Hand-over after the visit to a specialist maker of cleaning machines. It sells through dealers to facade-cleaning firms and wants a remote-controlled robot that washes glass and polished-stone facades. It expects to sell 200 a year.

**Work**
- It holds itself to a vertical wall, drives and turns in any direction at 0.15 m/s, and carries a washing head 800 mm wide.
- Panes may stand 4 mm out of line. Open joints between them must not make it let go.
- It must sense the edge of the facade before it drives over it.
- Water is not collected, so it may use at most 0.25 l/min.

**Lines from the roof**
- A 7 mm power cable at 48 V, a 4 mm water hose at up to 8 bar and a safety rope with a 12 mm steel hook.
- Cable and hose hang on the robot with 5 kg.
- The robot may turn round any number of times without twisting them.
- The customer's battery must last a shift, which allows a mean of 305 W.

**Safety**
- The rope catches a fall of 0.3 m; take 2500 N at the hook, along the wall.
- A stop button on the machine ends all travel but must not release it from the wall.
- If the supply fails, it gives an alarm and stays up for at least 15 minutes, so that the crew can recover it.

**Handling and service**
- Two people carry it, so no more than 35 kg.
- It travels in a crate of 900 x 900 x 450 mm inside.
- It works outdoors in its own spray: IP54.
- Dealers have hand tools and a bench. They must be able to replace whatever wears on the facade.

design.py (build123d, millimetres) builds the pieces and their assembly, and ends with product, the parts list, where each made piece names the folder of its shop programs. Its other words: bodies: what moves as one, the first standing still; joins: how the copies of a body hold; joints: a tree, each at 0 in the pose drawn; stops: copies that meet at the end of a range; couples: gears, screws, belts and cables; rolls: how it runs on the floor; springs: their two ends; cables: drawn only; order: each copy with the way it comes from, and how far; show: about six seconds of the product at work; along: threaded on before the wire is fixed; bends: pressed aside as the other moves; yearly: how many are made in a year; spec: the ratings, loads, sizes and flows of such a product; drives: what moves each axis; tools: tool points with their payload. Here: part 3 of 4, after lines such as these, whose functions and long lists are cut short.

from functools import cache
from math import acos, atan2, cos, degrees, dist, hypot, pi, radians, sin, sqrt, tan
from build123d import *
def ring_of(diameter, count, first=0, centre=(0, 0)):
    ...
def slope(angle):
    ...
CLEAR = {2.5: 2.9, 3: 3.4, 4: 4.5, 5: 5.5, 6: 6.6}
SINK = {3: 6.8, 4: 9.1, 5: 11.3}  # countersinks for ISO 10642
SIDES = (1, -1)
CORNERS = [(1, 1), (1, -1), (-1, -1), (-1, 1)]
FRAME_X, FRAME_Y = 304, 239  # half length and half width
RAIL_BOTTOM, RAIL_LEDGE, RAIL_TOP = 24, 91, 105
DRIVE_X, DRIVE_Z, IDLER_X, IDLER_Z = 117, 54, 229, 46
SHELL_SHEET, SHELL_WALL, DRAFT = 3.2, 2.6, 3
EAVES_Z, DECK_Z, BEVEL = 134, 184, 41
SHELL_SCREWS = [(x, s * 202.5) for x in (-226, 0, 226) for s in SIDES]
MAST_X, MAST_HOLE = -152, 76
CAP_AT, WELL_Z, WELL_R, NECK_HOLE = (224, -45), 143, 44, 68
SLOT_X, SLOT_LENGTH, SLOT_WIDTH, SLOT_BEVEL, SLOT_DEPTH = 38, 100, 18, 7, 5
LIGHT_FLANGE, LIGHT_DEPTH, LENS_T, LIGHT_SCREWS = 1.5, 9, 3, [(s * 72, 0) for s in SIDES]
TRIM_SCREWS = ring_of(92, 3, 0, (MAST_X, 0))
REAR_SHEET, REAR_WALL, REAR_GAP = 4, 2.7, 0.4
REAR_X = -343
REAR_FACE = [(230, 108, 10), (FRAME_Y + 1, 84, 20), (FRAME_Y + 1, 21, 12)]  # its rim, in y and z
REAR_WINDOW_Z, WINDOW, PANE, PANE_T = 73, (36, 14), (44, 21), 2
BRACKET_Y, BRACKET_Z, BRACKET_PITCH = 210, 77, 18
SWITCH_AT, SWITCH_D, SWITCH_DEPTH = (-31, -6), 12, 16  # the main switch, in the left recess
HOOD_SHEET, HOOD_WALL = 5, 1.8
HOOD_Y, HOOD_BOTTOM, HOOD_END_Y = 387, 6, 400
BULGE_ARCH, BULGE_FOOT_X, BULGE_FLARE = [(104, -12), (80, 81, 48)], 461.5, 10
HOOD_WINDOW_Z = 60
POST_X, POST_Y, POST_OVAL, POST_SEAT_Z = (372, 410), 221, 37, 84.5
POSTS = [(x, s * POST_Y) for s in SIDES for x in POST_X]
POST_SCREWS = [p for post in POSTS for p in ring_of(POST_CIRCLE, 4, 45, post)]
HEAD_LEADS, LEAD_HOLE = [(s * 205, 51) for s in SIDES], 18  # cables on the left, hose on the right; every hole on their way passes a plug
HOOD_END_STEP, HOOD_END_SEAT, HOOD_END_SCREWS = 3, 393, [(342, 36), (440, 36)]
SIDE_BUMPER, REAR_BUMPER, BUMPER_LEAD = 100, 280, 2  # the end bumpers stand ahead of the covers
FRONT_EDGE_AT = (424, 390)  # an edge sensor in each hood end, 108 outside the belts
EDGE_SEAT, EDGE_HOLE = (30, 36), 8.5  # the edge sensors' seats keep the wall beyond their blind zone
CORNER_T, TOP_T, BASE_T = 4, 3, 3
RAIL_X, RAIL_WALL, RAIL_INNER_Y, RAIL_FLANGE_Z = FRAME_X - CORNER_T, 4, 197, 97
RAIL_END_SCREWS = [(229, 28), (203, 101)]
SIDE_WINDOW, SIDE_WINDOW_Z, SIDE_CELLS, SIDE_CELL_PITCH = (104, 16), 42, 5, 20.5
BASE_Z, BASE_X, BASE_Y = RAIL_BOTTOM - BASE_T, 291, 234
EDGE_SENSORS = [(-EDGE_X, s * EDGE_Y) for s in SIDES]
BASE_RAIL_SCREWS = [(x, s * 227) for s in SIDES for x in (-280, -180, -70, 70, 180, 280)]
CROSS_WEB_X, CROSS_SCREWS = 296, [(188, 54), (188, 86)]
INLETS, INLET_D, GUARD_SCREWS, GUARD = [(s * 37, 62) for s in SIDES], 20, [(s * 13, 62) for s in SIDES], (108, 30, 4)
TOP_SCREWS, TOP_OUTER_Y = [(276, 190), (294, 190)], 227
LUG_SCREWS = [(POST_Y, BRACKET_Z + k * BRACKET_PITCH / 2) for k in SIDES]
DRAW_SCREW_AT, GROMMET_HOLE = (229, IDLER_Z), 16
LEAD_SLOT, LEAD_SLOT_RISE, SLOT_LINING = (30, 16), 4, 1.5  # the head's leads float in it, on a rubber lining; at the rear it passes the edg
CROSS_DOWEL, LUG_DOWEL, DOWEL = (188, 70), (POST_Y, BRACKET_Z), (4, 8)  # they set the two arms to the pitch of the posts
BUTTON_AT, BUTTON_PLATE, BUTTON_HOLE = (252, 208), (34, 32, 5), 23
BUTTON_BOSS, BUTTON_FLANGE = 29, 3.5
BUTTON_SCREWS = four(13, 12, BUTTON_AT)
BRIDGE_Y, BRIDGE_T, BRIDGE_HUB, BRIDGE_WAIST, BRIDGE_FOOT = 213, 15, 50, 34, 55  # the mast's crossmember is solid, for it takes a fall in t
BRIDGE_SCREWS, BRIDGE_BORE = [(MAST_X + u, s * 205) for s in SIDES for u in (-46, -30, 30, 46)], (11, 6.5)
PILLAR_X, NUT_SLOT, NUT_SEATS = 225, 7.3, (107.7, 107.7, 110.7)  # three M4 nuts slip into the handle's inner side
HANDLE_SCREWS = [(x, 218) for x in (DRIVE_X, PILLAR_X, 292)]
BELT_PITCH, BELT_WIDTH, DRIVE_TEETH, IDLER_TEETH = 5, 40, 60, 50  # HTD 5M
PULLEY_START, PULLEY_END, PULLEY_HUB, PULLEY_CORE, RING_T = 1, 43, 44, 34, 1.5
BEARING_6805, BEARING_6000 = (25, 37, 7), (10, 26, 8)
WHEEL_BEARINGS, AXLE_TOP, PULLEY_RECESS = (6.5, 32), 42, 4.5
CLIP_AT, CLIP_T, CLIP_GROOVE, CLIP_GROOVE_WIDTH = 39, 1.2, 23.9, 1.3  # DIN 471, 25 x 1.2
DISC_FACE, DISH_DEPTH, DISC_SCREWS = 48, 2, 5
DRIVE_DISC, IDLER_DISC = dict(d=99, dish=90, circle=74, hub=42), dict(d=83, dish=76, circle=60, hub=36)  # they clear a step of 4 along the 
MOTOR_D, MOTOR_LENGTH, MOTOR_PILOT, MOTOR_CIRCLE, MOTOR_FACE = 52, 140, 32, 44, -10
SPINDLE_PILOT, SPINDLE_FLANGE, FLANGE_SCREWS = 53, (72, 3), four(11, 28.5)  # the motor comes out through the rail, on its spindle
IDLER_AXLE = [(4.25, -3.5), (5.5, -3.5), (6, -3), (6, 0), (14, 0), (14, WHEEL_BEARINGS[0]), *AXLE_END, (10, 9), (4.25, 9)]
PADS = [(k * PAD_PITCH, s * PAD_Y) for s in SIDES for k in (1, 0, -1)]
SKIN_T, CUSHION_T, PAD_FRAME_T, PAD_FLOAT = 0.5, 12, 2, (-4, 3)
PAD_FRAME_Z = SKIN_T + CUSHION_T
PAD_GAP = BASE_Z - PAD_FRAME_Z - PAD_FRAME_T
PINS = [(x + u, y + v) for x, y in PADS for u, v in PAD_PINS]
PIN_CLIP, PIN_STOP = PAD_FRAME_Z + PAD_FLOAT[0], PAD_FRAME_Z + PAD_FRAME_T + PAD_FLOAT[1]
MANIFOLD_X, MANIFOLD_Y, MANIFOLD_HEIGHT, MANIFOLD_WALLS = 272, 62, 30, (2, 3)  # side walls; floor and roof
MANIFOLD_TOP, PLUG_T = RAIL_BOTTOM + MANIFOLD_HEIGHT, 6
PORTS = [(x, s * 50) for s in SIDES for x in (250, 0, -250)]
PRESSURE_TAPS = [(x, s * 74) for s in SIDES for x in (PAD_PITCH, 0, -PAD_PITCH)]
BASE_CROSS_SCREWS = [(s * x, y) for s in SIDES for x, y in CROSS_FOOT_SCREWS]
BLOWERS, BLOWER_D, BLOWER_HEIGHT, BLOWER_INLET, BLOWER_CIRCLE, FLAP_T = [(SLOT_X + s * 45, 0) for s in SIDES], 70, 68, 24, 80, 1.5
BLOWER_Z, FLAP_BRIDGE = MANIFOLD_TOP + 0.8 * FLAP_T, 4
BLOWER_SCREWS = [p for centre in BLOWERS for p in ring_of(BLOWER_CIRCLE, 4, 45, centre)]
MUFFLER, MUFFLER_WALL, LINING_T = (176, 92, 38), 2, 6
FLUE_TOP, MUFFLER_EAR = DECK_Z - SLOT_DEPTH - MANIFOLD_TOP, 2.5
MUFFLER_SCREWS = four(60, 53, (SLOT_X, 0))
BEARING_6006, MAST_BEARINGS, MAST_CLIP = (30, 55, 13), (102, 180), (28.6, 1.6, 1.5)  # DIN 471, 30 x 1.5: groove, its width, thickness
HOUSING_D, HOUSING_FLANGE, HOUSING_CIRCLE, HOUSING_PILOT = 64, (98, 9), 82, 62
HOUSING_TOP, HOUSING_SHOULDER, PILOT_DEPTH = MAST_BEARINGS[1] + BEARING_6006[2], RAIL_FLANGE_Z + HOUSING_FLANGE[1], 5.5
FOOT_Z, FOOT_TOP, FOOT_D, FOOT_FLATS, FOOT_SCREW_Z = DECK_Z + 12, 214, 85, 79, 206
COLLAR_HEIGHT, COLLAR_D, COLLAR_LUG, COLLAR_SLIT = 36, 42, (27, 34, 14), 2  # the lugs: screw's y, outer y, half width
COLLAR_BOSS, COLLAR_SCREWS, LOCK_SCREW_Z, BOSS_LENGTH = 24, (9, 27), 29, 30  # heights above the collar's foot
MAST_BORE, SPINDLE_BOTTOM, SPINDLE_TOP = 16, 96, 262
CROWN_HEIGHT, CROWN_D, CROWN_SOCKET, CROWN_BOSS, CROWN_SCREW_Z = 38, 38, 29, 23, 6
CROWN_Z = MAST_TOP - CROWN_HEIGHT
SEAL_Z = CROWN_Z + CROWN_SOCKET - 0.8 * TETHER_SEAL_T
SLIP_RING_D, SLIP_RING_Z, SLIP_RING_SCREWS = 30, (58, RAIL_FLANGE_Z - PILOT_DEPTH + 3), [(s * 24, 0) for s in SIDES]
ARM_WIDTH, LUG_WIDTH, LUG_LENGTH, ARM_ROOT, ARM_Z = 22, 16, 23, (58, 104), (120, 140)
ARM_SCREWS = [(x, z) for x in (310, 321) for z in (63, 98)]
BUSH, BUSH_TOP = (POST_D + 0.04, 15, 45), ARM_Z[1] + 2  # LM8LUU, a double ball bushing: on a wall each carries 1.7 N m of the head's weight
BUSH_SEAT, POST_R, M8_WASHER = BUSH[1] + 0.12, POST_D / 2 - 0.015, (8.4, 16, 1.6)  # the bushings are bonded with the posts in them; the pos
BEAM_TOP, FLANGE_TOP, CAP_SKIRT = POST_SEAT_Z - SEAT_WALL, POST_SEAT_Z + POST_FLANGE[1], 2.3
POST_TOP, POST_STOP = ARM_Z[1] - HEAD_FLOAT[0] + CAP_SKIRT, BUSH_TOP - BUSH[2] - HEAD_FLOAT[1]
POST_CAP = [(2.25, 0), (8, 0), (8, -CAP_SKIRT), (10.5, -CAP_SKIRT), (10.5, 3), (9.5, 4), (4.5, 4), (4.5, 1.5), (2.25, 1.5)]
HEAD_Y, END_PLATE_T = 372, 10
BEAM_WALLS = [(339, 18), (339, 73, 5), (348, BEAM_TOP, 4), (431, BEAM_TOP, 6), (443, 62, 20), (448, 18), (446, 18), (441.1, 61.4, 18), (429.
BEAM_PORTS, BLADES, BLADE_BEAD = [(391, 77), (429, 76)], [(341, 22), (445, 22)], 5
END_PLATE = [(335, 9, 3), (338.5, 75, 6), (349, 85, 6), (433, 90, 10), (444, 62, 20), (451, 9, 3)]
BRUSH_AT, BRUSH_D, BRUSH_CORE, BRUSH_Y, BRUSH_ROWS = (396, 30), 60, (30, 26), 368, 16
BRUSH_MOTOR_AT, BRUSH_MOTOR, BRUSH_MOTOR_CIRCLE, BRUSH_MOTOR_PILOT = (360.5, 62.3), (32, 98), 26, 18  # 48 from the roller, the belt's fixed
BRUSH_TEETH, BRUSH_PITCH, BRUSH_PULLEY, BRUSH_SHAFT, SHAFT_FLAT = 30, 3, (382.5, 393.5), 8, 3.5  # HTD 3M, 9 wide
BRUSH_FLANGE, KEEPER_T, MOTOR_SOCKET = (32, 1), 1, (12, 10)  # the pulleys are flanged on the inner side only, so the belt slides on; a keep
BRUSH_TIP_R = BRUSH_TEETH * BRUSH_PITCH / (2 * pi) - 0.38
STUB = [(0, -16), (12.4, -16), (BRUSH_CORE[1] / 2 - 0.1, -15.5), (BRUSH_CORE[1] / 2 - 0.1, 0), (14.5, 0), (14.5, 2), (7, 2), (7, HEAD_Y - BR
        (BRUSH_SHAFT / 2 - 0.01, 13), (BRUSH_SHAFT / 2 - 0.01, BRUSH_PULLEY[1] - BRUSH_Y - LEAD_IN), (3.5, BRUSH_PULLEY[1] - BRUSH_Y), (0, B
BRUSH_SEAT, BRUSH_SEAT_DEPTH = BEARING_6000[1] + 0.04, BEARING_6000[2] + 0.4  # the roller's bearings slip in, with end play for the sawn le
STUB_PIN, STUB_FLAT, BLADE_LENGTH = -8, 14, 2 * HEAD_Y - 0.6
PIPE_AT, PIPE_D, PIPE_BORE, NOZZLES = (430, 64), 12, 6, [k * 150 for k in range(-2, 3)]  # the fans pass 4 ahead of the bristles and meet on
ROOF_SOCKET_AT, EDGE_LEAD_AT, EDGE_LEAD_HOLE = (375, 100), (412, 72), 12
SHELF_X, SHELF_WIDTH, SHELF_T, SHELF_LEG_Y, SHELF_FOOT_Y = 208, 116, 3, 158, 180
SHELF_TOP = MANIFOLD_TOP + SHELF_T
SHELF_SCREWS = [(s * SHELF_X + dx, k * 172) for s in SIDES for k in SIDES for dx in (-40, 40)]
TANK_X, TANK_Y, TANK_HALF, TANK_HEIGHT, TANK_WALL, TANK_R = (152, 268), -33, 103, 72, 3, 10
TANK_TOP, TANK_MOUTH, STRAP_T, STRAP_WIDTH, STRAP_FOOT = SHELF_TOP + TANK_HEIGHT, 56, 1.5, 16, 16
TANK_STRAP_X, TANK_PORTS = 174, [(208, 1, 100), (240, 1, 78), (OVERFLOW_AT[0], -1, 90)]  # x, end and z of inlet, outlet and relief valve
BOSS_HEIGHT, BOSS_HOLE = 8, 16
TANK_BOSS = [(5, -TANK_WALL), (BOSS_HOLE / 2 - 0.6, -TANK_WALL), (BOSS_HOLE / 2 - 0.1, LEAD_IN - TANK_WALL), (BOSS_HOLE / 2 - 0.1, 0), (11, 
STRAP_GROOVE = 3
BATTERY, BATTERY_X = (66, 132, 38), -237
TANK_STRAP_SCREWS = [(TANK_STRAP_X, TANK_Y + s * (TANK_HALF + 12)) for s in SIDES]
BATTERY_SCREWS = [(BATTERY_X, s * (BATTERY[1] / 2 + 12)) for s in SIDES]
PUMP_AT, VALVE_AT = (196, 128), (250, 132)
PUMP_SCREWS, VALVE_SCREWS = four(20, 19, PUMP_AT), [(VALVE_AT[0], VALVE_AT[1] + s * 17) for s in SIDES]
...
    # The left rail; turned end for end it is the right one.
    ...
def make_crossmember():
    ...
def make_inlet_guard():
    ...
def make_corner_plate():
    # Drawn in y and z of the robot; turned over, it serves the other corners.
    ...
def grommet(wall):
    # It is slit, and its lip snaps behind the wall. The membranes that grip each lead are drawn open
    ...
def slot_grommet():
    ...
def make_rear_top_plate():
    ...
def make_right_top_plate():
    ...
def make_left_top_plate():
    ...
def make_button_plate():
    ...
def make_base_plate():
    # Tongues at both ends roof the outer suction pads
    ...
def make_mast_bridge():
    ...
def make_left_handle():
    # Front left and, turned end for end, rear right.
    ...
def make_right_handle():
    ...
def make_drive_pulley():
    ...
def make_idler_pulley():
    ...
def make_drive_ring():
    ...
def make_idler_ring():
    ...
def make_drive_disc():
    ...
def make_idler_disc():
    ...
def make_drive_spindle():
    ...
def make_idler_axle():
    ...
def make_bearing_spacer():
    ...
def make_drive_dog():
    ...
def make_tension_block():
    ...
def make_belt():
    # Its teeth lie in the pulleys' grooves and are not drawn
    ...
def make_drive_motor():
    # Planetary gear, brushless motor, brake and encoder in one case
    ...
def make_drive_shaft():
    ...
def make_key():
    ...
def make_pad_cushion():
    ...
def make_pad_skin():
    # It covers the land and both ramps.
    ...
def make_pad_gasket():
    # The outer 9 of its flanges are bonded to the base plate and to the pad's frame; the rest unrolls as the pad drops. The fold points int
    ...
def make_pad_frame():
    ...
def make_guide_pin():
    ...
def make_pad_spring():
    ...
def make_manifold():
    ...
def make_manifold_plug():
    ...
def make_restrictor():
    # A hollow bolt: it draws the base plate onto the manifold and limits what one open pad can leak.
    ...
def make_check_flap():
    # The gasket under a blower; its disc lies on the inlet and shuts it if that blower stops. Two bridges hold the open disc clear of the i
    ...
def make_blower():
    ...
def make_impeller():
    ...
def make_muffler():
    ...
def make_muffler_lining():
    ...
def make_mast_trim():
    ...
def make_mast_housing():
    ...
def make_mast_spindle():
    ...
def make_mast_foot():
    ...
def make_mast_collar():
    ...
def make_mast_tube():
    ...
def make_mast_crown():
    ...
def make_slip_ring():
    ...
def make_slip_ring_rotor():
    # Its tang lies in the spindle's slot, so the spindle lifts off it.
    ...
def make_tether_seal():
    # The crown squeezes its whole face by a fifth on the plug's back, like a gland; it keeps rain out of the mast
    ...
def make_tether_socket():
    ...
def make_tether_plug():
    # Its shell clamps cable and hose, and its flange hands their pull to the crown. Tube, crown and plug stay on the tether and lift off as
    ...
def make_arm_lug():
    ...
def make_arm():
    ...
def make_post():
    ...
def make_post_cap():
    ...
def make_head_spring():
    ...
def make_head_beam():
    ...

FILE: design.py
def end_plate(side):
    inner, outer = side * HEAD_Y, side * (HEAD_Y + END_PLATE_T)
    with BuildPart() as plate:
        pad(END_PLATE, "y", inner, outer)
        holes(BRUSH_SEAT, [BRUSH_AT], "y", inner, inner + side * BRUSH_SEAT_DEPTH)
        holes(BEARING_6000[1] - 4, [BRUSH_AT], "y", inner, outer)
        holes(CLEAR[4], BEAM_PORTS + HOOD_END_SCREWS, "y", inner, outer)
        holes(8.5, [PIPE_AT], "y", inner, outer)
        holes(EDGE_LEAD_HOLE, [EDGE_LEAD_AT], "y", inner, outer)
        holes(8, BEAM_PORTS, "y", outer - side * 4, outer)
        if side > 0:
            screws = ring_of(BRUSH_MOTOR_CIRCLE, 4, 0, BRUSH_MOTOR_AT)
            holes(BRUSH_MOTOR_PILOT, [BRUSH_MOTOR_AT], "y", inner, outer)
            holes(CLEAR[3], screws, "y", inner, outer)
            holes(6, screws, "y", outer - 3.5, outer)
    return plate.part


def make_left_end_plate():
    return end_plate(1)


def make_right_end_plate():
    return end_plate(-1)


def blade_section():
    top = BLADES[0][1]
    return circles(BLADE_BEAD) + outline([(-1, 0), (-1, 2 - top), (-0.3, -top), (0.3, -top), (1, 2 - top), (1, 0)])


def make_blade():
    with BuildPart() as blade:
        pad(blade_section(), "y", -BLADE_LENGTH / 2, BLADE_LENGTH / 2)
    return blade.part


def lip_section():
    top, nose = BLADES[1][1], BULGE_FOOT_X + BUMPER_LEAD - BLADES[1][0]
    return circles(BLADE_BEAD) + outline([(-1, 0), (-1, 1 - top, 1), (3, 1 - top, 3), (nose, HOOD_BOTTOM - 1 - top, 0.3), (nose, HOOD_BOTTOM - 0.1 - top, 0.3), (1, HOOD_BOTTOM - 0.1 - top, 1), (1, 0)])


def make_front_bumper():
    # It keeps the mist in, and reaches out under the hood's edge.
    with BuildPart() as bumper:
        pad(lip_section(), "y", -BLADE_LENGTH / 2, BLADE_LENGTH / 2)
    return bumper.part


def make_brush_core():
    with BuildPart() as core:
        pad(circles(BRUSH_CORE[0]) - circles(BRUSH_CORE[1]), "z", -BRUSH_Y, BRUSH_Y)
        holes(4, [(0, s * (BRUSH_Y + STUB_PIN)) for s in SIDES], "x", -BRUSH_D, BRUSH_D)
    return core.part


def make_brush_stub():
    with BuildPart() as stub:
        turned(STUB)
        pocket(frame_of(SHAFT_FLAT, BRUSH_SHAFT, STUB_FLAT, 30), "y", -BRUSH_SHAFT, BRUSH_SHAFT)
        holes(4, [(0, STUB_PIN)], "x", -BRUSH_D, BRUSH_D)
        holes(3, [(0, 0)], "z", STUB[-1][1] - 7, STUB[-1][1])
    return stub.part


def make_bristles():
    with BuildPart() as sleeve:
        with BuildSketch(across("z", 2 - BRUSH_Y)):
            with PolarLocations(BRUSH_D / 4, BRUSH_ROWS):
                Rectangle(BRUSH_D / 2, 5)
            Circle(BRUSH_D / 2, mode=Mode.INTERSECT)
            Circle(BRUSH_CORE[0] / 2 + 3)
            Circle(BRUSH_CORE[0] / 2 + 0.05, mode=Mode.SUBTRACT)
        extrude(amount=2 * BRUSH_Y - 4)
    return sleeve.part


def make_brush_motor():
    d, length = BRUSH_MOTOR
    with BuildPart() as motor:
        turned([(4.1, -8), (4.1, 2), (BRUSH_MOTOR_PILOT / 2 - 0.05, 2), (BRUSH_MOTOR_PILOT / 2 - 0.05, 0), (d / 2, 0), (d / 2, -36), (d / 2 - 1, -37), (d / 2 - 1, -length, 2), (0, -length), (0, -8)])
        pad(circles(MOTOR_SOCKET[0]), "z", -length - MOTOR_SOCKET[1], -length)  # M12 socket, in reach from the head's open side
        holes(3, ring_of(BRUSH_MOTOR_CIRCLE, 4), "z", -8, 0)
    return motor.part


def make_brush_motor_shaft():
    with BuildPart() as shaft:
        pad(circles(BRUSH_SHAFT - 0.02), "z", -7.9, BRUSH_PULLEY[1] - HEAD_Y)
        pocket(frame_of(SHAFT_FLAT, BRUSH_SHAFT, END_PLATE_T, 30), "y", -BRUSH_SHAFT, BRUSH_SHAFT)
    return shaft.part


def make_brush_pulley():
    length = BRUSH_PULLEY[1] - BRUSH_PULLEY[0]
    with BuildPart() as wheel:
        with BuildSketch():
            Circle(BRUSH_TIP_R)
            with PolarLocations(BRUSH_TIP_R, BRUSH_TEETH):
                SlotOverall(2.4, 1.9, mode=Mode.SUBTRACT)
        extrude(amount=length)
        pad(circles(BRUSH_FLANGE[0]), "z", 0, BRUSH_FLANGE[1])
        holes(BRUSH_SHAFT, [(0, 0)], "z", 0, length)
        holes(3, [(0, 6)], "x", 0, 20)
    return wheel.part


def make_belt_keeper():
    return washer(CLEAR[3], BRUSH_FLANGE[0], KEEPER_T)


def make_brush_belt():
    span = dist(BRUSH_AT, BRUSH_MOTOR_AT)
    loop = lambda r: slots(span + 2 * r, 2 * r, [(span / 2, 0)])
    with BuildPart() as belt:
        pad(loop(BRUSH_TIP_R + 1.2) - loop(BRUSH_TIP_R), "z", -4.5, 4.5)
    return belt.part


def make_spray_pipe():
    with BuildPart() as pipe:
        pad(circles(PIPE_D) - circles(PIPE_BORE), "y", -HEAD_Y, HEAD_Y)
        holes(5, [(0, y) for y in NOZZLES], "z", -PIPE_D, 0)
        holes(5, [(HEAD_LEADS[1][0], 0)], "x", -PIPE_D, 0)
        for side in SIDES:
            holes(8, [(0, 0)], "y", side * (HEAD_Y - 13), side * HEAD_Y)
    return pipe.part


# Shelves, water parts and battery


def hat(leg_y, foot_y, height, thickness):
    """The section of a strip bent to a hat: its inside is 2 x leg_y wide and height high."""
    r, t = thickness, thickness
    outer = [(foot_y, 0), (foot_y, t), (leg_y + t, t, r), (leg_y + t, height + t, r + t)]
    inner = [(-leg_y, 0, r + t), (-leg_y, height, r)]
    return both_ways(outer, 0) + both_ways(inner, 0)


def shelf_holes():
    """Tapped holes for what stands on the front shelf and, the shelf turned round, on the rear one."""
    return [(x - SHELF_X, y) for x, y in TANK_STRAP_SCREWS + PUMP_SCREWS + VALVE_SCREWS] + [(-x - SHELF_X, y) for x, y in BATTERY_SCREWS]


def make_shelf():
    with BuildPart() as shelf:
        pad(hat(SHELF_LEG_Y, SHELF_FOOT_Y, MANIFOLD_HEIGHT, SHELF_T), "x", -SHELF_WIDTH / 2, SHELF_WIDTH / 2)
        holes(CLEAR[3] + 0.4, [(x - SHELF_X, y) for x, y in SHELF_SCREWS if x > 0], "z", 0, SHELF_T)
        holes(3, shelf_holes(), "z", MANIFOLD_HEIGHT, MANIFOLD_HEIGHT + SHELF_T)
    return shelf.part


def make_tank_strap():
    with BuildPart() as strap:
        pad(hat(TANK_HALF + 1, TANK_HALF + 1 + STRAP_FOOT, TANK_HEIGHT - STRAP_GROOVE, STRAP_T), "x", -STRAP_WIDTH / 2, STRAP_WIDTH / 2)
        holes(CLEAR[3] + 0.4, [(0, y - TANK_Y) for _, y in TANK_STRAP_SCREWS], "z", 0, STRAP_T)
    return strap.part


def tank_body(wall):
    with BuildPart() as body:
        pad(frame_of(TANK_X[0] + wall, TANK_X[1] - wall, TANK_Y - TANK_HALF + wall, TANK_Y + TANK_HALF - wall), "z", SHELF_TOP + wall, TANK_TOP - wall)
        fillet(body.edges(), TANK_R - wall)
        floor, half = TANK_TOP - STRAP_GROOVE, STRAP_WIDTH / 2 + 0.3
        groove = [(TANK_STRAP_X + s * (half + rise), floor + rise) for s, rise in ((-1, 0), (1, 0), (1, 6), (-1, 6))]
        pocket(inset(groove, -wall), "y", -200, 200)
    return body.part


def make_tank():
    with BuildPart() as tank:
        add(tank_body(0))
        add(tank_body(TANK_WALL), mode=Mode.SUBTRACT)
        holes(TANK_MOUTH, [CAP_AT], "z", TANK_TOP - 5, TANK_TOP)
        for x, end, z in TANK_PORTS:
            holes(BOSS_HOLE, [(x, z)], "y", TANK_Y + end * (TANK_HALF - 5), TANK_Y + end * TANK_HALF)
    return tank.part

def make_tank_boss():
    with BuildPart() as boss:
        turned(TANK_BOSS)
    return boss.part


def make_filler_neck():
    with BuildPart() as neck:
        turned(NECK)
    return neck.part


def cap_flutes():
    return ring_of(CAP_D + 9, CAP_FLUTES)


def make_filler_cap():
    with BuildPart() as cap:
        turned(CAP)
        holes(12, cap_flutes(), "z", CAP_Z + 5, CAP_TOP)
    return cap.part


def make_cap_seal():
    return washer(48, 63, SEAL_T)


def make_port_seal():
    return washer(10, 16, SEAL_T)


def fitting(thread, reach, flats, length, bore):
    """A screw-in part: its thread below z = 0, a hexagon and a round body above."""
    with BuildPart() as part:
        pad(circles(thread), "z", -reach, 0)
        with BuildSketch():
            RegularPolygon(flats / 2, 6, major_radius=False)
        extrude(amount=4)
        pad(circles(flats - 1), "z", 4, length)
        if bore:
            holes(bore, [(0, 0)], "z", -reach, length)
    return part.part


def make_pump():
    with BuildPart() as pump:
        pad(oblongs(50, 46, 4), "z", 0, 3)
        pad(circles(30, [(0, 19)]), "x", -42, 8)
        pad(oblongs(30, 34, 5, [(0, 19)]), "x", 8, 32)
        pad(oblongs(30, 14), "z", 3, 8)
        pad(circles(8, [(22, s * 8) for s in SIDES]), "z", 36, 44)
        holes(CLEAR[3], [(x - PUMP_AT[0], y - PUMP_AT[1]) for x, y in PUMP_SCREWS], "z", 0, 3)
    return pump.part


def make_valve():
    with BuildPart() as valve:
        pad(oblongs(18, 42, 3), "z", 0, 3)
        pad(oblongs(22, 22, 2), "z", 3, 20)
        pad(circles(21), "z", 20, 44)
        pad(circles(9, [(0, 12)]), "x", 0, 15)  # the outlet; water enters at the top
        holes(CLEAR[3], [(0, y - VALVE_AT[1]) for _, y in VALVE_SCREWS], "z", 0, 3)
    return valve.part


def make_battery():
    with BuildPart() as battery:
        pad(oblongs(*BATTERY[:2]), "z", 0, BATTERY[2])
        fillet(battery.edges(), 4)
        pad(oblongs(30, BATTERY[1] + 36, 5), "z", 0, 3)
        holes(CLEAR[3], [(0, y) for _, y in BATTERY_SCREWS], "z", 0, 3)
    return battery.part


# Electronics


def make_box():
    length, width, height = BOX
    floor, rim, sill = BOX_FOOT + BOX_WALL, BOX_FOOT + height, ENTRY_SILL - RAIL_BOTTOM
    with BuildPart() as box:
        pad(oblongs(length, width, 6), "z", BOX_FOOT, rim)
        pocket(oblongs(length - 2 * BOX_WALL, width - 2 * BOX_WALL, 3), "z", floor, rim)
        pad(oblongs(2 * ENTRY_HALF + 6, ENTRY_T + 4, 0, [(0, (ENTRY_T + 4 - width) / 2)]), "z", floor, rim)
        pocket(oblongs(2 * (ENTRY_HALF - ENTRY_GROOVE), 20, 0, [(0, -width / 2)]), "z", sill + ENTRY_GROOVE, rim)
        pocket(oblongs(2 * ENTRY_HALF, ENTRY_T, 0, [(0, (ENTRY_T + 4 - width) / 2)]), "z", sill, rim)
        pad(circles(12, BOX_FIXINGS), "z", 0, BOX_FOOT)
        pad(circles(9, LID_SCREWS), "z", floor, rim)
        pad(circles(8, BOARD_SCREWS), "z", floor, BOARD_Z[0] - RAIL_BOTTOM)
        holes(CLEAR[3], BOX_FIXINGS, "z", 0, floor)
        holes(3, LID_SCREWS, "z", rim - 10, rim)
        holes(3, BOARD_SCREWS, "z", BOARD_Z[0] - RAIL_BOTTOM - 9, BOARD_Z[0] - RAIL_BOTTOM)
    return box.part


def entry_seal(box):
    # Each lead is pressed in through a slit from the nearer edge. Groove and lid then squeeze the slits shut.
    edges = (ENTRY_SILL, RAIL_BOTTOM + BOX_FOOT + BOX[2] + 0.4)
    with BuildPart() as seal:
        pad(frame_of(-ENTRY_HALF, ENTRY_HALF, *edges), "z", 0, ENTRY_T)
        for sockets, z, edge in zip(BOX_SOCKETS[box], SOCKET_Z, edges):
            for x, _, d in sockets.values():
                holes(d - 0.3, [(x, z)], "z", 0, ENTRY_T)
                pocket(frame_of(x - 0.15, x + 0.15, *sorted((z, edge))), "z", 0, ENTRY_T)
    return seal.part


def make_left_entry_seal():
    return entry_seal(1)


def make_right_entry_seal():
    return entry_seal(-1)


def box_lid(antenna):
    with BuildPart() as lid:
        pad(oblongs(*BOX[:2], 6), "z", 0, LID_T)
        with Locations(*((x, y, LID_T) for x, y in LID_SCREWS)):
            CounterSinkHole(CLEAR[3] / 2, SINK[3] / 2, LID_T, 90)
        if antenna:
            holes(8, [ANTENNA_AT], "z", 0, LID_T)
    return lid.part


def make_sounder():
    with BuildPart() as sounder:
        pad(oblongs(*SOUNDER[:2], 4), "z", -SOUNDER[2], 0)
        holes(4, [(y, 0) for y, _ in GUARD_SCREWS], "z", -8, 0)
        holes(8, [(0, 0)], "z", -SOUNDER[2], 6 - SOUNDER[2])
    return sounder.part


def make_main_switch():
    with BuildPart() as switch:
        turned([(0, -SWITCH_DEPTH), (SWITCH_D / 2, -SWITCH_DEPTH), (SWITCH_D / 2, 0), (7.5, 0), (7.5, 1.2), (6.7, 2), (0, 2)])
        pocket(oblongs(1.6, 6), "z", -6, 2)  # for the key
    return switch.part


def bare_board(size, radius, spots, hole, pegs=()):
    with BuildPart() as board:
        pad(oblongs(*size, radius), "z", 0, BOARD_T)
        holes(hole, spots, "z", 0, BOARD_T)
        if pegs:
            holes(PEG_D, [(x, PEG_Y) for x in pegs], "z", 0, BOARD_T)
    return board.part


def socket_board(sockets):
    return bare_board(BOARD, 3, BOARD_HOLES, 3.2, sorted({x + s * PEGS.get(ways, 0) for x, ways, _ in sockets.values() for s in SIDES}))


def make_drive_board():
    return socket_board(DRIVE_SOCKETS)


def make_control_board():
    return socket_board(CONTROL_SOCKETS)


def make_power_board():
    return socket_board(POWER_SOCKETS)


def make_light_board():
    return bare_board(LIGHT_BOARD, 5, LIGHT_SCREWS, 2.2)


def make_board_spacer():
    length = BOARD_Z[1] - BOARD_Z[0] - BOARD_T
    with BuildPart() as spacer:
        with BuildSketch():
            RegularPolygon(2.75, 6, major_radius=False)
        extrude(amount=length)
        pad(circles(3), "z", -7, 0)
        holes(3, [(0, 0)], "z", length - 8, length)
    return spacer.part


def make_distance_sensor():
    with BuildPart() as sensor:
        pad(oblongs(30, 14, 2), "z", 0, 7)
    return sensor.part


def make_stop_button():
    with BuildPart() as button:
        turned([(0, -34), (9, -34), (9, -16), (11, -16), (11, 0), (12.5, 0), (12.5, 5), (10.5, 7), (9, 7), (9, 6), (8.5, 6), (8.5, 7.5), (0, 8)])
    return button.part


# Standard parts


def screw(standard, d, length):
    """A screw with its origin in the face that bears on the work; a countersunk one has it in the top of its head."""
    socket = {2.5: 1.5, 3: 2, 4: 2.5, 5: 3, 6: 4, 8: 5}.get(d, 0.6 * d)
    head, high = {"ISO4762": ({2.5: 4.5, 3: 5.5, 4: 7, 5: 8.5, 6: 10, 8: 13}.get(d), d), "ISO7380": ({2.5: 4.7, 3: 5.7, 4: 7.6, 5: 9.5, 6: 10.5, 8: 14}.get(d), 0.55 * d),
                  "TAPPING": (1.9 * d, 0.83 * d), "ISO10642": (2.24 * d, 0), "ISO4026": (d, 0)}[standard]
    crown = {"ISO4762": [(d / 2, 0), (head / 2, 0), (head / 2, 0.9 * high), (head / 2 - 0.1 * high, high)], "ISO10642": [(d / 2, (d - head) / 2), (head / 2, 0)], "ISO4026": [(d / 2, 0)]}
    dome = [(d / 2, 0), (head / 2, 0), (head / 2, 0.25 * high), (0.4 * head, 0.7 * high), (0.25 * head, high)]
    with BuildPart() as part:
        turned([(0, -length), (0.4 * d, -length), (d / 2, 0.1 * d - length), *crown.get(standard, dome), (0, high)])
        with BuildSketch(across("z", high)):
            RegularPolygon(socket / 2 * (0.75 if standard == "ISO4026" else 1), 6, major_radius=False)
        extrude(amount=-0.4 * d, mode=Mode.SUBTRACT)
    return part.part


def nut(d, flats, height):
    with BuildPart() as part:
        with BuildSketch():
            RegularPolygon(flats / 2, 6, major_radius=False)
            Circle(d / 2, mode=Mode.SUBTRACT)
        extrude(amount=height)
    return part.part


def washer(bore, outside, thickness):
    with BuildPart() as part:
        pad(circles(outside) - circles(bore), "z", 0, thickness)
    return part.part


def bearing_ring(size, outer):
    bore, outside, width = size
    race = bore / 2 + (outside - bore) * 0.16
    seat, edge, back = (outside / 2, outside / 2 - 0.3, race + 0.1) if outer else (bore / 2, bore / 2 + 0.3, race)
    with BuildPart() as part:
        turned([(back, 0), (edge, 0), (seat, 0.3), (seat, width - 0.3), (edge, width), (back, width)])
    return part.part


def clip(groove, outside, thickness, gap):
    with BuildPart() as part:
        pad(circles(outside) - circles(groove) - oblongs(outside, gap, 0, [(outside / 2, 0)]), "z", 0, thickness)
    return part.part


def dowel(d, length):
    with BuildPart() as pin:
        pad(circles(d), "z", 0, length)
    return pin.part


# Places

UP, DOWN, FORWARD, BACK, LEFT, RIGHT = (0, 0, 1), (0, 0, -1), (1, 0, 0), (-1, 0, 0), (0, 1, 0), (0, -1, 0)
HALF_TURN = [Rot(0, 0, 0), Rot(0, 0, 180)]
DRIVES = [facing((a * DRIVE_X, b * FRAME_Y, DRIVE_Z), (0, b, 0), UP) for a, b in CORNERS]
IDLERS = [facing((a * IDLER_X, b * FRAME_Y, IDLER_Z), (0, b, 0), UP) for a, b in CORNERS]
WHEELS = DRIVES + IDLERS
MAST = Pos(MAST_X, 0, 0)
BOXES = [turn * Pos(0, BOX_Y, 0) for turn in HALF_TURN]
LIGHTS = [turn * scoop_floor() for turn in HALF_TURN]
END_WINDOWS = [facing((bulge_x(HOOD_WINDOW_Z), 0, HOOD_WINDOW_Z), (-1, 0, -slope(DRAFT)), LEFT) * Pos(0, 0, HOOD_WALL), facing((REAR_X + REAR_WALL, 0, REAR_WINDOW_Z), FORWARD, LEFT)]
SIDE_WINDOWS = [facing((0, s * (FRAME_Y - RAIL_WALL), SIDE_WINDOW_Z), (0, -s, 0), FORWARD) for s in SIDES]
BRACKETS = [facing((-FRAME_X, s * BRACKET_Y, BRACKET_Z), (0, 0, -s), BACK) for s in SIDES]
STUBS = [facing((BRUSH_AT[0], s * BRUSH_Y, BRUSH_AT[1]), (0, s, 0), UP) for s in SIDES]
BRUSH_DRIVE = facing((BRUSH_MOTOR_AT[0], HEAD_Y, BRUSH_MOTOR_AT[1]), LEFT, UP)
BRUSH_PULLEYS = [facing((x, BRUSH_PULLEY[0], z), LEFT, UP) for x, z in (BRUSH_MOTOR_AT, BRUSH_AT)]
HANDLE_NUTS = [[Pos(a * x, b * y, seat - 0.03) * Rot(0, 0, 90) for (x, y), seat in zip(HANDLE_SCREWS, NUT_SEATS)] for a, b in CORNERS]
TANK_BOSSES = [facing((x, TANK_Y + end * TANK_HALF, z), (0, end, 0)) for x, end, z in TANK_PORTS]
TANK_FITTINGS = [boss * Pos(0, 0, BOSS_HEIGHT + SEAL_FITTED) for boss in TANK_BOSSES]
BOARDS = [box * Pos(0, BOARD_SHIFT) for box in BOXES]
ENTRIES = [box * facing((0, ENTRY_T + 2 - BOX[1] / 2, 0), RIGHT, FORWARD) for box in BOXES]
LID_TOP = RAIL_BOTTOM + BOX_FOOT + BOX[2] + LID_T
FRONT_EDGES = [(FRONT_EDGE_AT[0], s * FRONT_EDGE_AT[1]) for s in SIDES]


def lying(spots, z, way=UP):
    """Places on a level, for screws and the like."""
    return [facing((x, y, z), way) for x, y in spots]


def at_corners(spots, x, outward=1, corners=CORNERS):
    """Places on the frame's ends, for spots given in y and z."""
    return [facing((a * x, b * y, z), (a * outward, 0, 0)) for a, b in corners for y, z in spots]


def at_head_ends(spots, y):
    return [facing((x, s * y, z), (0, s, 0)) for s in SIDES for x, z in spots]


def placed(places, piece):
    return [place * piece for place in places]


if __name__ == "__main__":
    top_z = RAIL_TOP + TOP_T / 2
    wheel_bearings = [wheel * Pos(0, 0, z) for wheel in WHEELS for z in WHEEL_BEARINGS]
    mast_bearings = [MAST * Pos(0, 0, z) for z in MAST_BEARINGS]
    brush_bearings = [stub * Pos(0, 0, HEAD_Y - BRUSH_Y) for stub in STUBS]
    assembly = Compound(children=[
        Pos(0, 0, BASE_Z) * make_base_plate(),  # Base plate-1
        *placed(HALF_TURN, make_side_rail()),  # Side rail
        *placed(HALF_TURN, make_crossmember()),  # Crossmember
        *placed([facing((a * (FRAME_X - CORNER_T / 2), 0, 0), (b, 0, 0), (0, b, 0)) for a, b in CORNERS], make_corner_plate()),  # Corner plate
        Pos(0, 0, top_z) * make_left_top_plate(),  # Left top plate-1
        Pos(0, 0, top_z) * Rot(180, 0, 0) * make_right_top_plate(),  # Right top plate-1
        *placed([Pos(0, 0, top_z) * Rot(0, 0, 180), Pos(0, 0, top_z) * Rot(0, 180, 0)], make_rear_top_plate()),  # Rear top plate
        *placed(HALF_TURN, make_left_handle()),  # Left handle
        *placed(HALF_TURN, make_right_handle()),  # Right handle
        Pos(MAST_X, 0, RAIL_FLANGE_Z) * make_mast_bridge(),  # Mast bridge-1
        facing((CROSS_WEB_X - GUARD[2], 0, INLETS[0][1]), FORWARD, LEFT) * make_inlet_guard(),  # Inlet guard-1
        facing((-CROSS_WEB_X, 0, INLETS[0][1]), BACK, LEFT) * make_sounder(),  # Sounder-1
        Pos(*BUTTON_AT, RAIL_TOP + TOP_T) * make_button_plate(),  # Button plate-1
        Pos(*BUTTON_AT, RAIL_TOP + TOP_T + BUTTON_PLATE[2]) * make_stop_button(),  # Stop button-1
        *placed(lying(BUTTON_SCREWS, RAIL_TOP + TOP_T + BUTTON_FLANGE), screw("ISO7380", 2.5, 6)),  # Button plate screw
        *placed(lying(BASE_RAIL_SCREWS + BASE_CROSS_SCREWS, BASE_Z, DOWN), screw("ISO7380", 4, 10)),  # Base screw
        *placed(at_corners(RAIL_END_SCREWS, FRAME_X), screw("ISO7380", 4, 12)),  # Rail screw
        *placed(at_corners(CROSS_SCREWS, CROSS_WEB_X, -1), screw("ISO4762", 4, 8)),  # Crossmember screw
        *placed(lying([(a * x, b * y) for a, b in CORNERS for x, y in TOP_SCREWS], RAIL_TOP + TOP_T), screw("ISO4762", 4, 10)),  # Top plate screw
        *placed(lying([(a * x, b * y) for a, b in CORNERS for x, y in HANDLE_SCREWS], RAIL_FLANGE_Z, DOWN), screw("ISO7380", 4, 16)),  # Handle screw
        *placed([place for corner in HANDLE_NUTS for place in corner[:2]], nut(4, 7, 3.2)),  # Handle nut
        *placed([corner[2] for corner in HANDLE_NUTS], nut(4, 7, 2)),  # Handle end nut
        *placed(at_corners([CROSS_DOWEL], CROSS_WEB_X, 1, CORNERS[:2]) + at_corners([LUG_DOWEL], RAIL_X, 1, CORNERS[:2]), dowel(*DOWEL)),  # Corner dowel
        *placed([facing((a * RAIL_X, b * HEAD_LEADS[0][0], HEAD_LEADS[0][1] + LEAD_SLOT_RISE), (a, 0, 0), UP) for a, b in CORNERS], slot_grommet()),  # Slot grommet
        *placed([facing((BEAM_WALLS[0][0], y, z), FORWARD) for y, z in HEAD_LEADS], grommet(BEAM_WALLS[-1][0] - BEAM_WALLS[0][0])),  # Beam grommet
        facing((*ROOF_SOCKET_AT, BEAM_TOP - 3), DOWN) * fitting(10, 8, 13, 12, 0),  # Roof socket-1
        *placed(lying(BRIDGE_SCREWS, RAIL_FLANGE_Z - BRIDGE_T + BRIDGE_BORE[1], DOWN), screw("ISO4762", 6, 16)),  # Bridge screw
        *placed([facing((s * RAIL_X, y, z), (s, 0, 0)) for s in SIDES for y, z in GUARD_SCREWS], screw("ISO4762", 4, 8)),  # Guard screw
        *placed(DRIVES, make_drive_motor()),  # Drive motor
        *placed(DRIVES, make_drive_shaft()),  # Drive shaft
        *placed(DRIVES, make_key()),  # Key
        *placed(DRIVES, make_drive_spindle()),  # Drive spindle
        *placed([wheel * Pos(u, v, SPINDLE_FLANGE[1]) for wheel in DRIVES for u, v in ring_of(MOTOR_CIRCLE, 4, 45)], screw("ISO10642", 5, 20)),  # Motor screw
        *placed([wheel * Pos(u, v, SPINDLE_FLANGE[1]) for wheel in DRIVES for u, v in FLANGE_SCREWS], screw("ISO10642", 4, 8)),  # Flange screw
        *placed(DRIVES, make_drive_dog()),  # Drive dog
        *placed(DRIVES, make_drive_pulley()),  # Drive pulley
        *placed(IDLERS, make_idler_pulley()),  # Idler pulley
        *placed([wheel * Pos(0, 0, PULLEY_START) for wheel in DRIVES], make_drive_ring()),  # Drive flange ring
        *placed([wheel * Pos(0, 0, PULLEY_START) for wheel in IDLERS], make_idler_ring()),  # Idler flange ring
        *placed(DRIVES, make_drive_disc()),  # Drive disc
        *placed(IDLERS, make_idler_disc()),  # Idler disc
        *placed([wheel * Pos(u, v, DISC_FACE - DISH_DEPTH) for wheel, size in zip(WHEELS, [DRIVE_DISC] * 4 + [IDLER_DISC] * 4) for u, v in ring_of(size["circle"], DISC_SCREWS)], screw("ISO10642", 3, 10)),  # Disc screw
        *placed(wheel_bearings, bearing_ring(BEARING_6805, outer=False)),  # Bearing inner ring
        *placed(wheel_bearings, bearing_ring(BEARING_6805, outer=True)),  # Bearing outer ring
        *placed([wheel * Pos(0, 0, WHEEL_BEARINGS[0] + BEARING_6805[2]) for wheel in WHEELS], make_bearing_spacer()),  # Bearing spacer
        *placed([wheel * Pos(0, 0, CLIP_AT) for wheel in WHEELS], clip(CLIP_GROOVE, 29.5, CLIP_T, 3)),  # Circlip
        *placed(IDLERS, make_idler_axle()),  # Idler axle
        *placed([wheel * Pos(0, 0, IDLER_AXLE[-1][1]) for wheel in IDLERS], screw("ISO4762", 8, 25)),  # Axle screw
        *placed([facing((a * IDLER_X, b * (FRAME_Y - RAIL_WALL), IDLER_Z), (0, b, 0), (a, 0, 0)) for a, b in CORNERS], make_tension_block()),  # Tension block
        *placed(at_corners([DRAW_SCREW_AT], FRAME_X), screw("ISO4762", 4, 60)),  # Draw screw
        *placed([facing((a * DRIVE_X, b * (FRAME_Y + PULLEY_END - 0.25 - BELT_WIDTH / 2), DRIVE_Z), UP, (a, 0, 0)) for a, b in CORNERS], make_belt()),  # Belt
        Pos(0, 0, RAIL_BOTTOM) * make_manifold(),  # Manifold-1
        *placed([turn * facing((MANIFOLD_X - PLUG_T, 0, RAIL_BOTTOM), FORWARD, LEFT) for turn in HALF_TURN], make_manifold_plug()),  # Manifold plug
        *placed(lying(PORTS, BASE_Z), make_restrictor()),  # Restrictor
        *placed([Pos(x, y, 0) for x, y in PINS], make_guide_pin()),  # Guide pin
        *placed([Pos(x, y, PAD_FRAME_Z + PAD_FRAME_T) for x, y in PINS], make_pad_spring()),  # Pad spring
        *placed([Pos(x, y, PIN_CLIP - 0.7) * Rot(0, 0, 90) for x, y in PINS], clip(4, 9, 0.7, 3.3)),  # Pad clip
        *placed([Pos(x, y, 0) for x, y in PADS], make_pad_skin()),  # Pad skin
        *placed([Pos(x, y, 0) for x, y in PADS], make_pad_cushion()),  # Pad cushion
        *placed([Pos(x, y, PAD_FRAME_Z) for x, y in PADS], make_pad_frame()),  # Pad frame
        *placed([Pos(x, y, BASE_Z - PAD_GAP) for x, y in PADS], make_pad_gasket()),  # Pad gasket
        *placed(lying(PRESSURE_TAPS, RAIL_BOTTOM), fitting(5, 4, 10, 17, 0)),  # Pressure sensor
        *placed([Pos(x, y, MANIFOLD_TOP) for x, y in BLOWERS], make_check_flap()),  # Check flap
        *placed([Pos(x, y, BLOWER_Z) for x, y in BLOWERS], make_blower()),  # Blower
        *placed([Pos(x, y, BLOWER_Z) for x, y in BLOWERS], make_impeller()),  # Impeller
        *placed(lying(BLOWER_SCREWS, BLOWER_Z + 3), screw("ISO4762", 3, 8)),  # Blower screw
        Pos(SLOT_X, 0, MANIFOLD_TOP) * make_muffler(),  # Muffler-1
        Pos(SLOT_X, 0, MANIFOLD_TOP + MUFFLER[2] - MUFFLER_WALL) * make_muffler_lining(),  # Muffler lining-1
        *placed(lying(MUFFLER_SCREWS, MANIFOLD_TOP + MUFFLER_EAR), screw("ISO4762", 3, 6)),  # Muffler screw
        MAST * make_mast_housing(),  # Mast housing-1
        *placed(lying(ring_of(HOUSING_CIRCLE, 6, 0, (MAST_X, 0)), HOUSING_SHOULDER), screw("ISO4762", 6, 20)),  # Housing bolt
        *placed(mast_bearings, bearing_ring(BEARING_6006, outer=False)),  # Mast inner ring
        *placed(mast_bearings, bearing_ring(BEARING_6006, outer=True)),  # Mast outer ring
        MAST * Pos(0, 0, MAST_BEARINGS[0] - MAST_CLIP[2]) * clip(MAST_CLIP[0], 33.8, MAST_CLIP[2], 3),  # Mast circlip-1
        MAST * make_mast_spindle(),  # Mast spindle-1
        MAST * make_slip_ring(),  # Slip ring-1
        MAST * make_slip_ring_rotor(),  # Slip ring rotor-1
        *placed(lying([(MAST_X + x, y) for x, y in SLIP_RING_SCREWS], SLIP_RING_Z[1]), screw("ISO10642", 3, 8)),  # Slip ring screw
        MAST * make_mast_foot(),  # Mast foot-1
        *placed([facing((MAST_X + s * (14.95 + 12), 0, FOOT_SCREW_Z), (s, 0, 0)) for s in SIDES], screw("ISO4026", 5, 12)),  # Foot screw
        Pos(MAST_X, 0, FOOT_TOP) * make_mast_tube(),  # Mast tube-1
        Pos(MAST_X, 0, FOOT_TOP) * make_mast_collar(),  # Mast collar-1
        *placed([facing((MAST_X + COLLAR_LUG[2], COLLAR_LUG[0], FOOT_TOP + z), FORWARD) for z in COLLAR_SCREWS], screw("ISO4762", 5, 25)),  # Collar screw
        *placed([facing((MAST_X + s * COLLAR_BOSS, 0, FOOT_TOP + LOCK_SCREW_Z), (s, 0, 0)) for s in SIDES], screw("ISO7380", 6, 16)),  # Lock screw
        Pos(MAST_X, 0, CROWN_Z) * make_mast_crown(),  # Mast crown-1
        Pos(MAST_X, 0, SPINDLE_TOP) * make_tether_socket(),  # Tether socket-1
        MAST * make_tether_plug(),  # Tether plug-1
        Pos(MAST_X, 0, SEAL_Z) * make_tether_seal(),  # Tether seal-1
        *placed([facing((MAST_X + s * CROWN_BOSS, 0, CROWN_Z + CROWN_SCREW_Z), (s, 0, 0)) for s in SIDES], screw("ISO4026", 6, 8)),  # Crown screw
        *placed([turn * Pos(SHELF_X, 0, RAIL_BOTTOM) for turn in HALF_TURN], make_shelf()),  # Shelf
        *placed(lying(SHELF_SCREWS, RAIL_BOTTOM + SHELF_T), screw("ISO4762", 3, 6)),  # Shelf screw
        Location() * make_tank(),  # Tank-1
        Pos(*CAP_AT, 0) * make_filler_neck(),  # Filler neck-1
        Pos(*CAP_AT, 0) * make_filler_cap(),  # Filler cap-1
        Pos(*CAP_AT, NECK_TOP) * make_cap_seal(),  # Cap seal-1
        *placed(TANK_BOSSES, make_tank_boss()),  # Tank boss
        TANK_FITTINGS[0] * fitting(10, 10, 22, 16, 2.5),  # Demand valve-1
        TANK_FITTINGS[1] * fitting(10, 10, 17, 20, 2.5),  # Strainer-1
        TANK_FITTINGS[2] * fitting(10, 10, 17, 20, 4),  # Relief valve-1
        *placed([port * Pos(0, 0, -SEAL_T) for port in TANK_FITTINGS], make_port_seal()),  # Port seal
        Pos(TANK_STRAP_X, TANK_Y, SHELF_TOP) * make_tank_strap(),  # Tank strap-1
        Pos(BATTERY_X, 0, SHELF_TOP) * make_battery(),  # Backup battery-1
        *placed(lying(BATTERY_SCREWS, SHELF_TOP + 3), screw("ISO4762", 3, 6)),  # Battery screw
        *placed(lying(TANK_STRAP_SCREWS, SHELF_TOP + STRAP_T), screw("ISO4762", 3, 5)),  # Strap screw
        Pos(*PUMP_AT, SHELF_TOP) * make_pump(),  # Pump-1
        Pos(*VALVE_AT, SHELF_TOP) * make_valve(),  # Water valve-1
        *placed(lying(PUMP_SCREWS + VALVE_SCREWS, SHELF_TOP + 3), screw("ISO4762", 3, 6)),  # Pump screw
        *placed([box * Pos(0, 0, RAIL_BOTTOM) for box in BOXES], make_box()),  # Box
        BOXES[0] * Pos(0, 0, LID_TOP - LID_T) * box_lid(antenna=True),  # Antenna lid-1
        BOXES[1] * Pos(0, 0, LID_TOP - LID_T) * box_lid(antenna=False),  # Box lid-1
        BOXES[0] * Pos(*ANTENNA_AT, LID_TOP) * fitting(8, 6, 11, 48, 0),  # Antenna-1
        ENTRIES[0] * make_left_entry_seal(),  # Left entry seal-1
        ENTRIES[1] * make_right_entry_seal(),  # Right entry seal-1
        *placed(lying(BOX_SCREWS, BOX_FLOOR), screw("ISO4762", 3, 8)),  # Box screw
        *placed([box * Pos(x, y, LID_TOP) for box in BOXES for x, y in LID_SCREWS], screw("ISO10642", 3, 12)),  # Lid screw
        *placed([board * Pos(0, 0, BOARD_Z[0]) for board in BOARDS], make_drive_board()),  # Drive board
        BOARDS[0] * Pos(0, 0, BOARD_Z[1]) * make_control_board(),  # Control board-1
        BOARDS[1] * Pos(0, 0, BOARD_Z[1]) * make_power_board(),  # Power board-1
        *placed([box * Pos(x, y, BOARD_Z[0] + BOARD_T) for box in BOXES for x, y in BOARD_SCREWS], make_board_spacer()),  # Board spacer
        *placed([box * Pos(x, y, BOARD_Z[1] + BOARD_T) for box in BOXES for x, y in BOARD_SCREWS], screw("ISO4762", 3, 8)),  # Board screw
        *placed(lying(FRONT_EDGES + EDGE_SENSORS, EDGE_SEAT[1]), fitting(8, 10, 12, 12, 0)),  # Edge sensor
        *placed(lying(FRONT_EDGES + EDGE_SENSORS, EDGE_SEAT[0] - 4), nut(8, 13, 4)),  # Sensor nut
        *placed(END_WINDOWS, make_pane()),  # Pane
        *placed(SIDE_WINDOWS, make_side_pane()),  # Side pane
        *placed([window * Pos(0, 0, PANE_T) for window in END_WINDOWS + SIDE_WINDOWS], make_distance_sensor()),  # Distance sensor
        Location() * make_shell(),  # Shell-1

        *placed(lying(SHELL_SCREWS, RAIL_TOP + SHELL_WALL), screw("ISO7380", 3, 8)),  # Shell screw
        MAST * make_mast_trim(),  # Mast trim-1
        *placed(lying(TRIM_SCREWS, DECK_Z - SHELL_WALL, DOWN), screw("TAPPING", 2.9, 9.5)),  # Trim screw
        *placed(LIGHTS, make_light_bezel()),  # Light bezel
        *placed([light * Pos(0, 0, LIGHT_FLANGE - LENS_T) for light in LIGHTS], make_light_lens()),  # Light lens
        *placed([light * Pos(0, 0, -LIGHT_DEPTH - BOARD_T) for light in LIGHTS], make_light_board()),  # Light board
        *placed([light * facing((x, y, -LIGHT_DEPTH - BOARD_T), DOWN) for light in LIGHTS for x, y in LIGHT_SCREWS], screw("TAPPING", 2.2, 6.5)),  # Light screw
        Location() * make_rear_cover(),  # Rear cover-1
        BRACKETS[0] * make_cover_bracket(),  # Cover bracket-1
        BRACKETS[1] * make_right_cover_bracket(),  # Right cover bracket-1
        *placed(at_corners(LUG_SCREWS, RAIL_X, -1, CORNERS[2:]), screw("TAPPING", 4.2, 16)),  # Bracket screw
        *placed(cover_screws(), screw("TAPPING", 2.9, 9.5)),  # Cover screw
        switch_place() * make_main_switch(),  # Main switch-1
        switch_place() * Pos(0, 0, -REAR_WALL - 2.5) * nut(SWITCH_D, 14, 2.5),  # Switch nut-1
        *placed([turn * Pos(0, BASE_Y - 1, BASE_Z) for turn in HALF_TURN], make_side_bumper()),  # Side bumper
        Pos(-FRAME_X, 0, REAR_FACE[-1][1]) * Rot(0, DRAFT, 0) * Rot(0, 0, 90) * make_rear_bumper(),  # Rear bumper-1
        *placed([Pos(0, s * POST_Y, 0) for s in SIDES], make_arm_lug()),  # Arm lug
        *placed(at_corners(LUG_SCREWS, RAIL_X, -1, CORNERS[:2]), screw("ISO4762", 4, 12)),  # Lug screw
        *placed([Pos(0, s * POST_Y, 0) for s in SIDES], make_arm()),  # Arm
        *placed([facing((x, s * POST_Y + k * ARM_WIDTH / 2, z), (0, k, 0)) for s in SIDES for k in SIDES for x, z in ARM_SCREWS], screw("ISO10642", 3, 10)),  # Arm screw
        *placed(lying(POSTS, BUSH_TOP - BUSH[2]), washer(*BUSH)),  # Ball bushing
        *placed([Pos(x, y, 0) for x, y in POSTS], make_post()),  # Post
        *placed([Pos(x, y, FLANGE_TOP) for x, y in POSTS], make_head_spring()),  # Head spring
        *placed([Pos(x, y, POST_TOP) for x, y in POSTS], make_post_cap()),  # Post cap
        *placed(lying(POSTS, POST_TOP + POST_CAP[-1][1]), screw("ISO7380", 4, 10)),  # Cap screw
        *placed(lying(POST_SCREWS, BEAM_TOP - 3, DOWN), screw("ISO7380", 3, 6)),  # Post screw
        Location() * make_head_beam(),  # Head beam-1
        Location() * make_hood(),  # Hood-1
        Location() * make_left_hood_end(),  # Left hood end-1
        Location() * make_right_hood_end(),  # Right hood end-1
        Location() * make_left_end_plate(),  # Left end plate-1
        Location() * make_right_end_plate(),  # Right end plate-1
        *placed(at_head_ends(BEAM_PORTS, HEAD_Y + END_PLATE_T - 4), screw("ISO4762", 4, 16)),  # End plate screw
        *placed(at_head_ends(HOOD_END_SCREWS, HOOD_END_SEAT), screw("ISO4762", 4, 30)),  # Hood end screw
        Pos(BLADES[0][0], 0, BLADES[0][1]) * make_blade(),  # Blade-1
        Pos(BLADES[1][0], 0, BLADES[1][1]) * make_front_bumper(),  # Front bumper-1
        Pos(PIPE_AT[0], 0, PIPE_AT[1]) * make_spray_pipe(),  # Spray pipe-1
        *placed(at_head_ends([PIPE_AT], HEAD_Y + END_PLATE_T), washer(*M8_WASHER)),  # Pipe washer
        *placed(at_head_ends([PIPE_AT], HEAD_Y + END_PLATE_T + M8_WASHER[2]), screw("ISO7380", 8, 20)),  # Pipe screw
        *placed(lying([(PIPE_AT[0], y) for y in NOZZLES], PIPE_AT[1] - PIPE_D / 2, DOWN), fitting(5, 3, 7, 5.5, 1)),  # Nozzle
        facing((PIPE_AT[0] - PIPE_D / 2, HEAD_LEADS[1][0], PIPE_AT[1]), BACK) * fitting(5, 3, 8, 12, 2.5),  # Pipe fitting-1
        facing((BRUSH_AT[0], 0, BRUSH_AT[1]), LEFT, UP) * make_brush_core(),  # Brush core-1
        facing((BRUSH_AT[0], 0, BRUSH_AT[1]), LEFT, UP) * make_bristles(),  # Bristles-1
        *placed(STUBS, make_brush_stub()),  # Brush stub
        *placed([stub * facing((-14, 0, STUB_PIN), FORWARD) for stub in STUBS], dowel(4, 28)),  # Stub pin
        *placed(brush_bearings, bearing_ring(BEARING_6000, outer=False)),  # Brush inner ring
        *placed(brush_bearings, bearing_ring(BEARING_6000, outer=True)),  # Brush outer ring
        BRUSH_DRIVE * make_brush_motor(),  # Brush motor-1
        BRUSH_DRIVE * make_brush_motor_shaft(),  # Brush motor shaft-1
        *placed([BRUSH_DRIVE * Pos(u, v, END_PLATE_T - 3.5) for u, v in ring_of(BRUSH_MOTOR_CIRCLE, 4)], screw("ISO4762", 3, 12)),  # Brush motor screw
        *placed(BRUSH_PULLEYS, make_brush_pulley()),  # Brush pulley
        *placed([wheel * facing((SHAFT_FLAT + 6, 0, 6), FORWARD) for wheel in BRUSH_PULLEYS], screw("ISO4026", 3, 6)),  # Pulley screw
        facing((BRUSH_MOTOR_AT[0], (sum(BRUSH_PULLEY) + BRUSH_FLANGE[1]) / 2, BRUSH_MOTOR_AT[1]), LEFT, (BRUSH_AT[0] - BRUSH_MOTOR_AT[0], 0, BRUSH_AT[1] - BRUSH_MOTOR_AT[1])) * make_brush_belt(),  # Brush belt-1
        facing((BRUSH_AT[0], BRUSH_PULLEY[1], BRUSH_AT[1]), LEFT) * make_belt_keeper(),  # Belt keeper-1
        facing((BRUSH_AT[0], BRUSH_PULLEY[1] + KEEPER_T, BRUSH_AT[1]), LEFT) * screw("ISO7380", 3, 6),  # Keeper screw-1
    ])


# The product


def each(name, count, k=0):
    """The names of count copies of a piece; k picks the next set of as many."""
    return [f"{name}-{k * count + i + 1}" for i in range(count)]


def one(name, k=0):
    return each(name, 1, k)


def made(material, finish, **more):
    return lambda name: {"folder": name.lower().replace(" ", "_"), "material": material, "finish": finish, **more}


def bought(what, **more):
    return lambda name: {"bought": what, **more}


def thread(male, d, pitch, start, end):
    return {"male": male, "d": d, "pitch": pitch, "from": list(start), "to": list(end)}


def tapped(d, pitch, spots, top, depth):
    return [thread(False, d, pitch, (x, y, top), (x, y, top - depth)) for x, y in spots]


def stem(d, pitch, reach):
    return [thread(True, d, pitch, (0, 0, 0), (0, 0, -reach))]


BLACK, PALE = "#1e1e20 anodised", "#d4d4d6 paint"
MILLED, EXTRUDED, SHEET = made("aluminium 6061-T6", BLACK), made("aluminium 6063-T6", BLACK), made("aluminium 5052-H32", BLACK)
BRIGHT_SHEET, BRIGHT_TUBE, STAINLESS = made("aluminium 5052-H32", "aluminium"), made("aluminium 6063-T6", "aluminium"), made("stainless steel 303", "stainless steel")
PRINTED, ACETAL, FOAM, PCB = made("PA12", "#1e1e20 plastic"), made("acetal (POM)", "#1e1e20 plastic"), made("foam", "#141414 rubber"), made("FR4", "green plastic")
DRIVE_UNIT = "brushless gear motor 52 mm, 48 V 60 W at 3000 rpm, 100:1, with 48 V spring brake, Hall sensors, encoder and shaft seal"
BRUSH_UNIT = "brushless gear motor 32 mm, 48 V 50 W, 10:1, sealed, with Hall sensors and M12 socket"
BLOWER_UNIT = "brushless wet and dry bypass vacuum blower motor 150 W, 12 kPa at 3.5 l/s over all of 32 to 55 V, with its own driver, cooling fan, tacho output and a speed input that gives full speed when open"
SLIP_RING_UNIT = "slip ring 48 V 25 A, 2 poles, with one water channel 10 bar, power socket and push-in port"
BOX_UNIT = "enclosure 160 x 110 x 78, IP65, with a slot for a split cable entry"
DARK = dict(finish="blackened steel")

KINDS = [
    (EXTRUDED, "Side rail, Crossmember, Drive pulley, Idler pulley, Head beam"),
    (MILLED, "Mast bridge, Button plate, Drive disc, Idler disc, Drive spindle, Idler axle, Tension block, Mast housing, Mast foot"),
    (made("aluminium 7075-T6", BLACK), "Mast tube"),
    (MILLED, "Mast collar, Mast crown, Arm lug, Arm, Post cap"),
    (SHEET, "Base plate, Corner plate, Left top plate, Right top plate, Rear top plate, Inlet guard, Drive flange ring, Idler flange ring, Pad frame"),
    (BRIGHT_SHEET, "Shelf, Tank strap, Belt keeper"),
    (BRIGHT_TUBE, "Manifold, Spray pipe, Brush core"),
    (made("aluminium 6061-T6", "aluminium"), "Bearing spacer, Restrictor"),
    (STAINLESS, "Drive dog, Guide pin, Brush stub"),
    (made("alloy steel 42CrMo4", "nickel"), "Mast spindle"),
    (made("bearing steel 100Cr6", "#2a2a2c chrome"), "Post"),
    (made("stainless steel 304", "stainless steel"), "Pad spring"),
    (made("stainless steel 304", "blackened steel"), "Head spring"),
    (made("PA6-GF30", "#1e1e20 plastic"), "Left handle, Right handle"),
    (PRINTED, "Cover bracket, Right cover bracket, Light bezel"),
    (made("PA12", PALE), "Left hood end, Right hood end"),
    (made("ASA", "#d4d4d6 plastic"), "Shell, Rear cover, Hood"),
    (ACETAL, "Mast trim, Left end plate, Right end plate, Filler cap"),
    (made("ABS", "#1e1e20 plastic"), "Manifold plug, Muffler"),
    (made("HDPE", "#1e1e20 plastic"), "Tank, Filler neck, Tank boss"),
    (made("fabric", "#202020 plastic"), "Pad skin"),  # glass cloth, PTFE-coated on the side that slides
    (FOAM, "Pad cushion, Muffler lining"),  # firm closed-cell EPDM with an acrylic adhesive back, and open-cell PU
    (made("rubber EPDM", "black rubber"), "Check flap, Cap seal, Port seal, Tether seal, Left entry seal, Right entry seal, Side bumper, Rear bumper"),
    (made("rubber EPDM", "#d4d4d6 rubber"), "Front bumper"),
    (made("silicone", "black rubber"), "Blade, Pad gasket"),
    (made("acrylic", "#08080a plastic"), "Pane, Side pane"),
    (made("acrylic", "#10f0f0 plastic"), "Light lens"),
    (PCB, "Drive board, Control board, Power board, Light board"),
    (bought(DRIVE_UNIT, finish="black paint", grams=1050, threads=tapped(5, 0.8, ring_of(MOTOR_CIRCLE, 4, 45), MOTOR_FACE, 12)), "Drive motor"),
    (bought(DRIVE_UNIT, finish="steel", grams=70), "Drive shaft"),
    (bought(BRUSH_UNIT, finish="black paint", grams=340, threads=tapped(3, 0.5, ring_of(BRUSH_MOTOR_CIRCLE, 4), 0, 8)), "Brush motor"),
    (bought(BRUSH_UNIT, finish="steel", grams=15), "Brush motor shaft"),
    (bought(BLOWER_UNIT, finish="black plastic", grams=340), "Blower"),
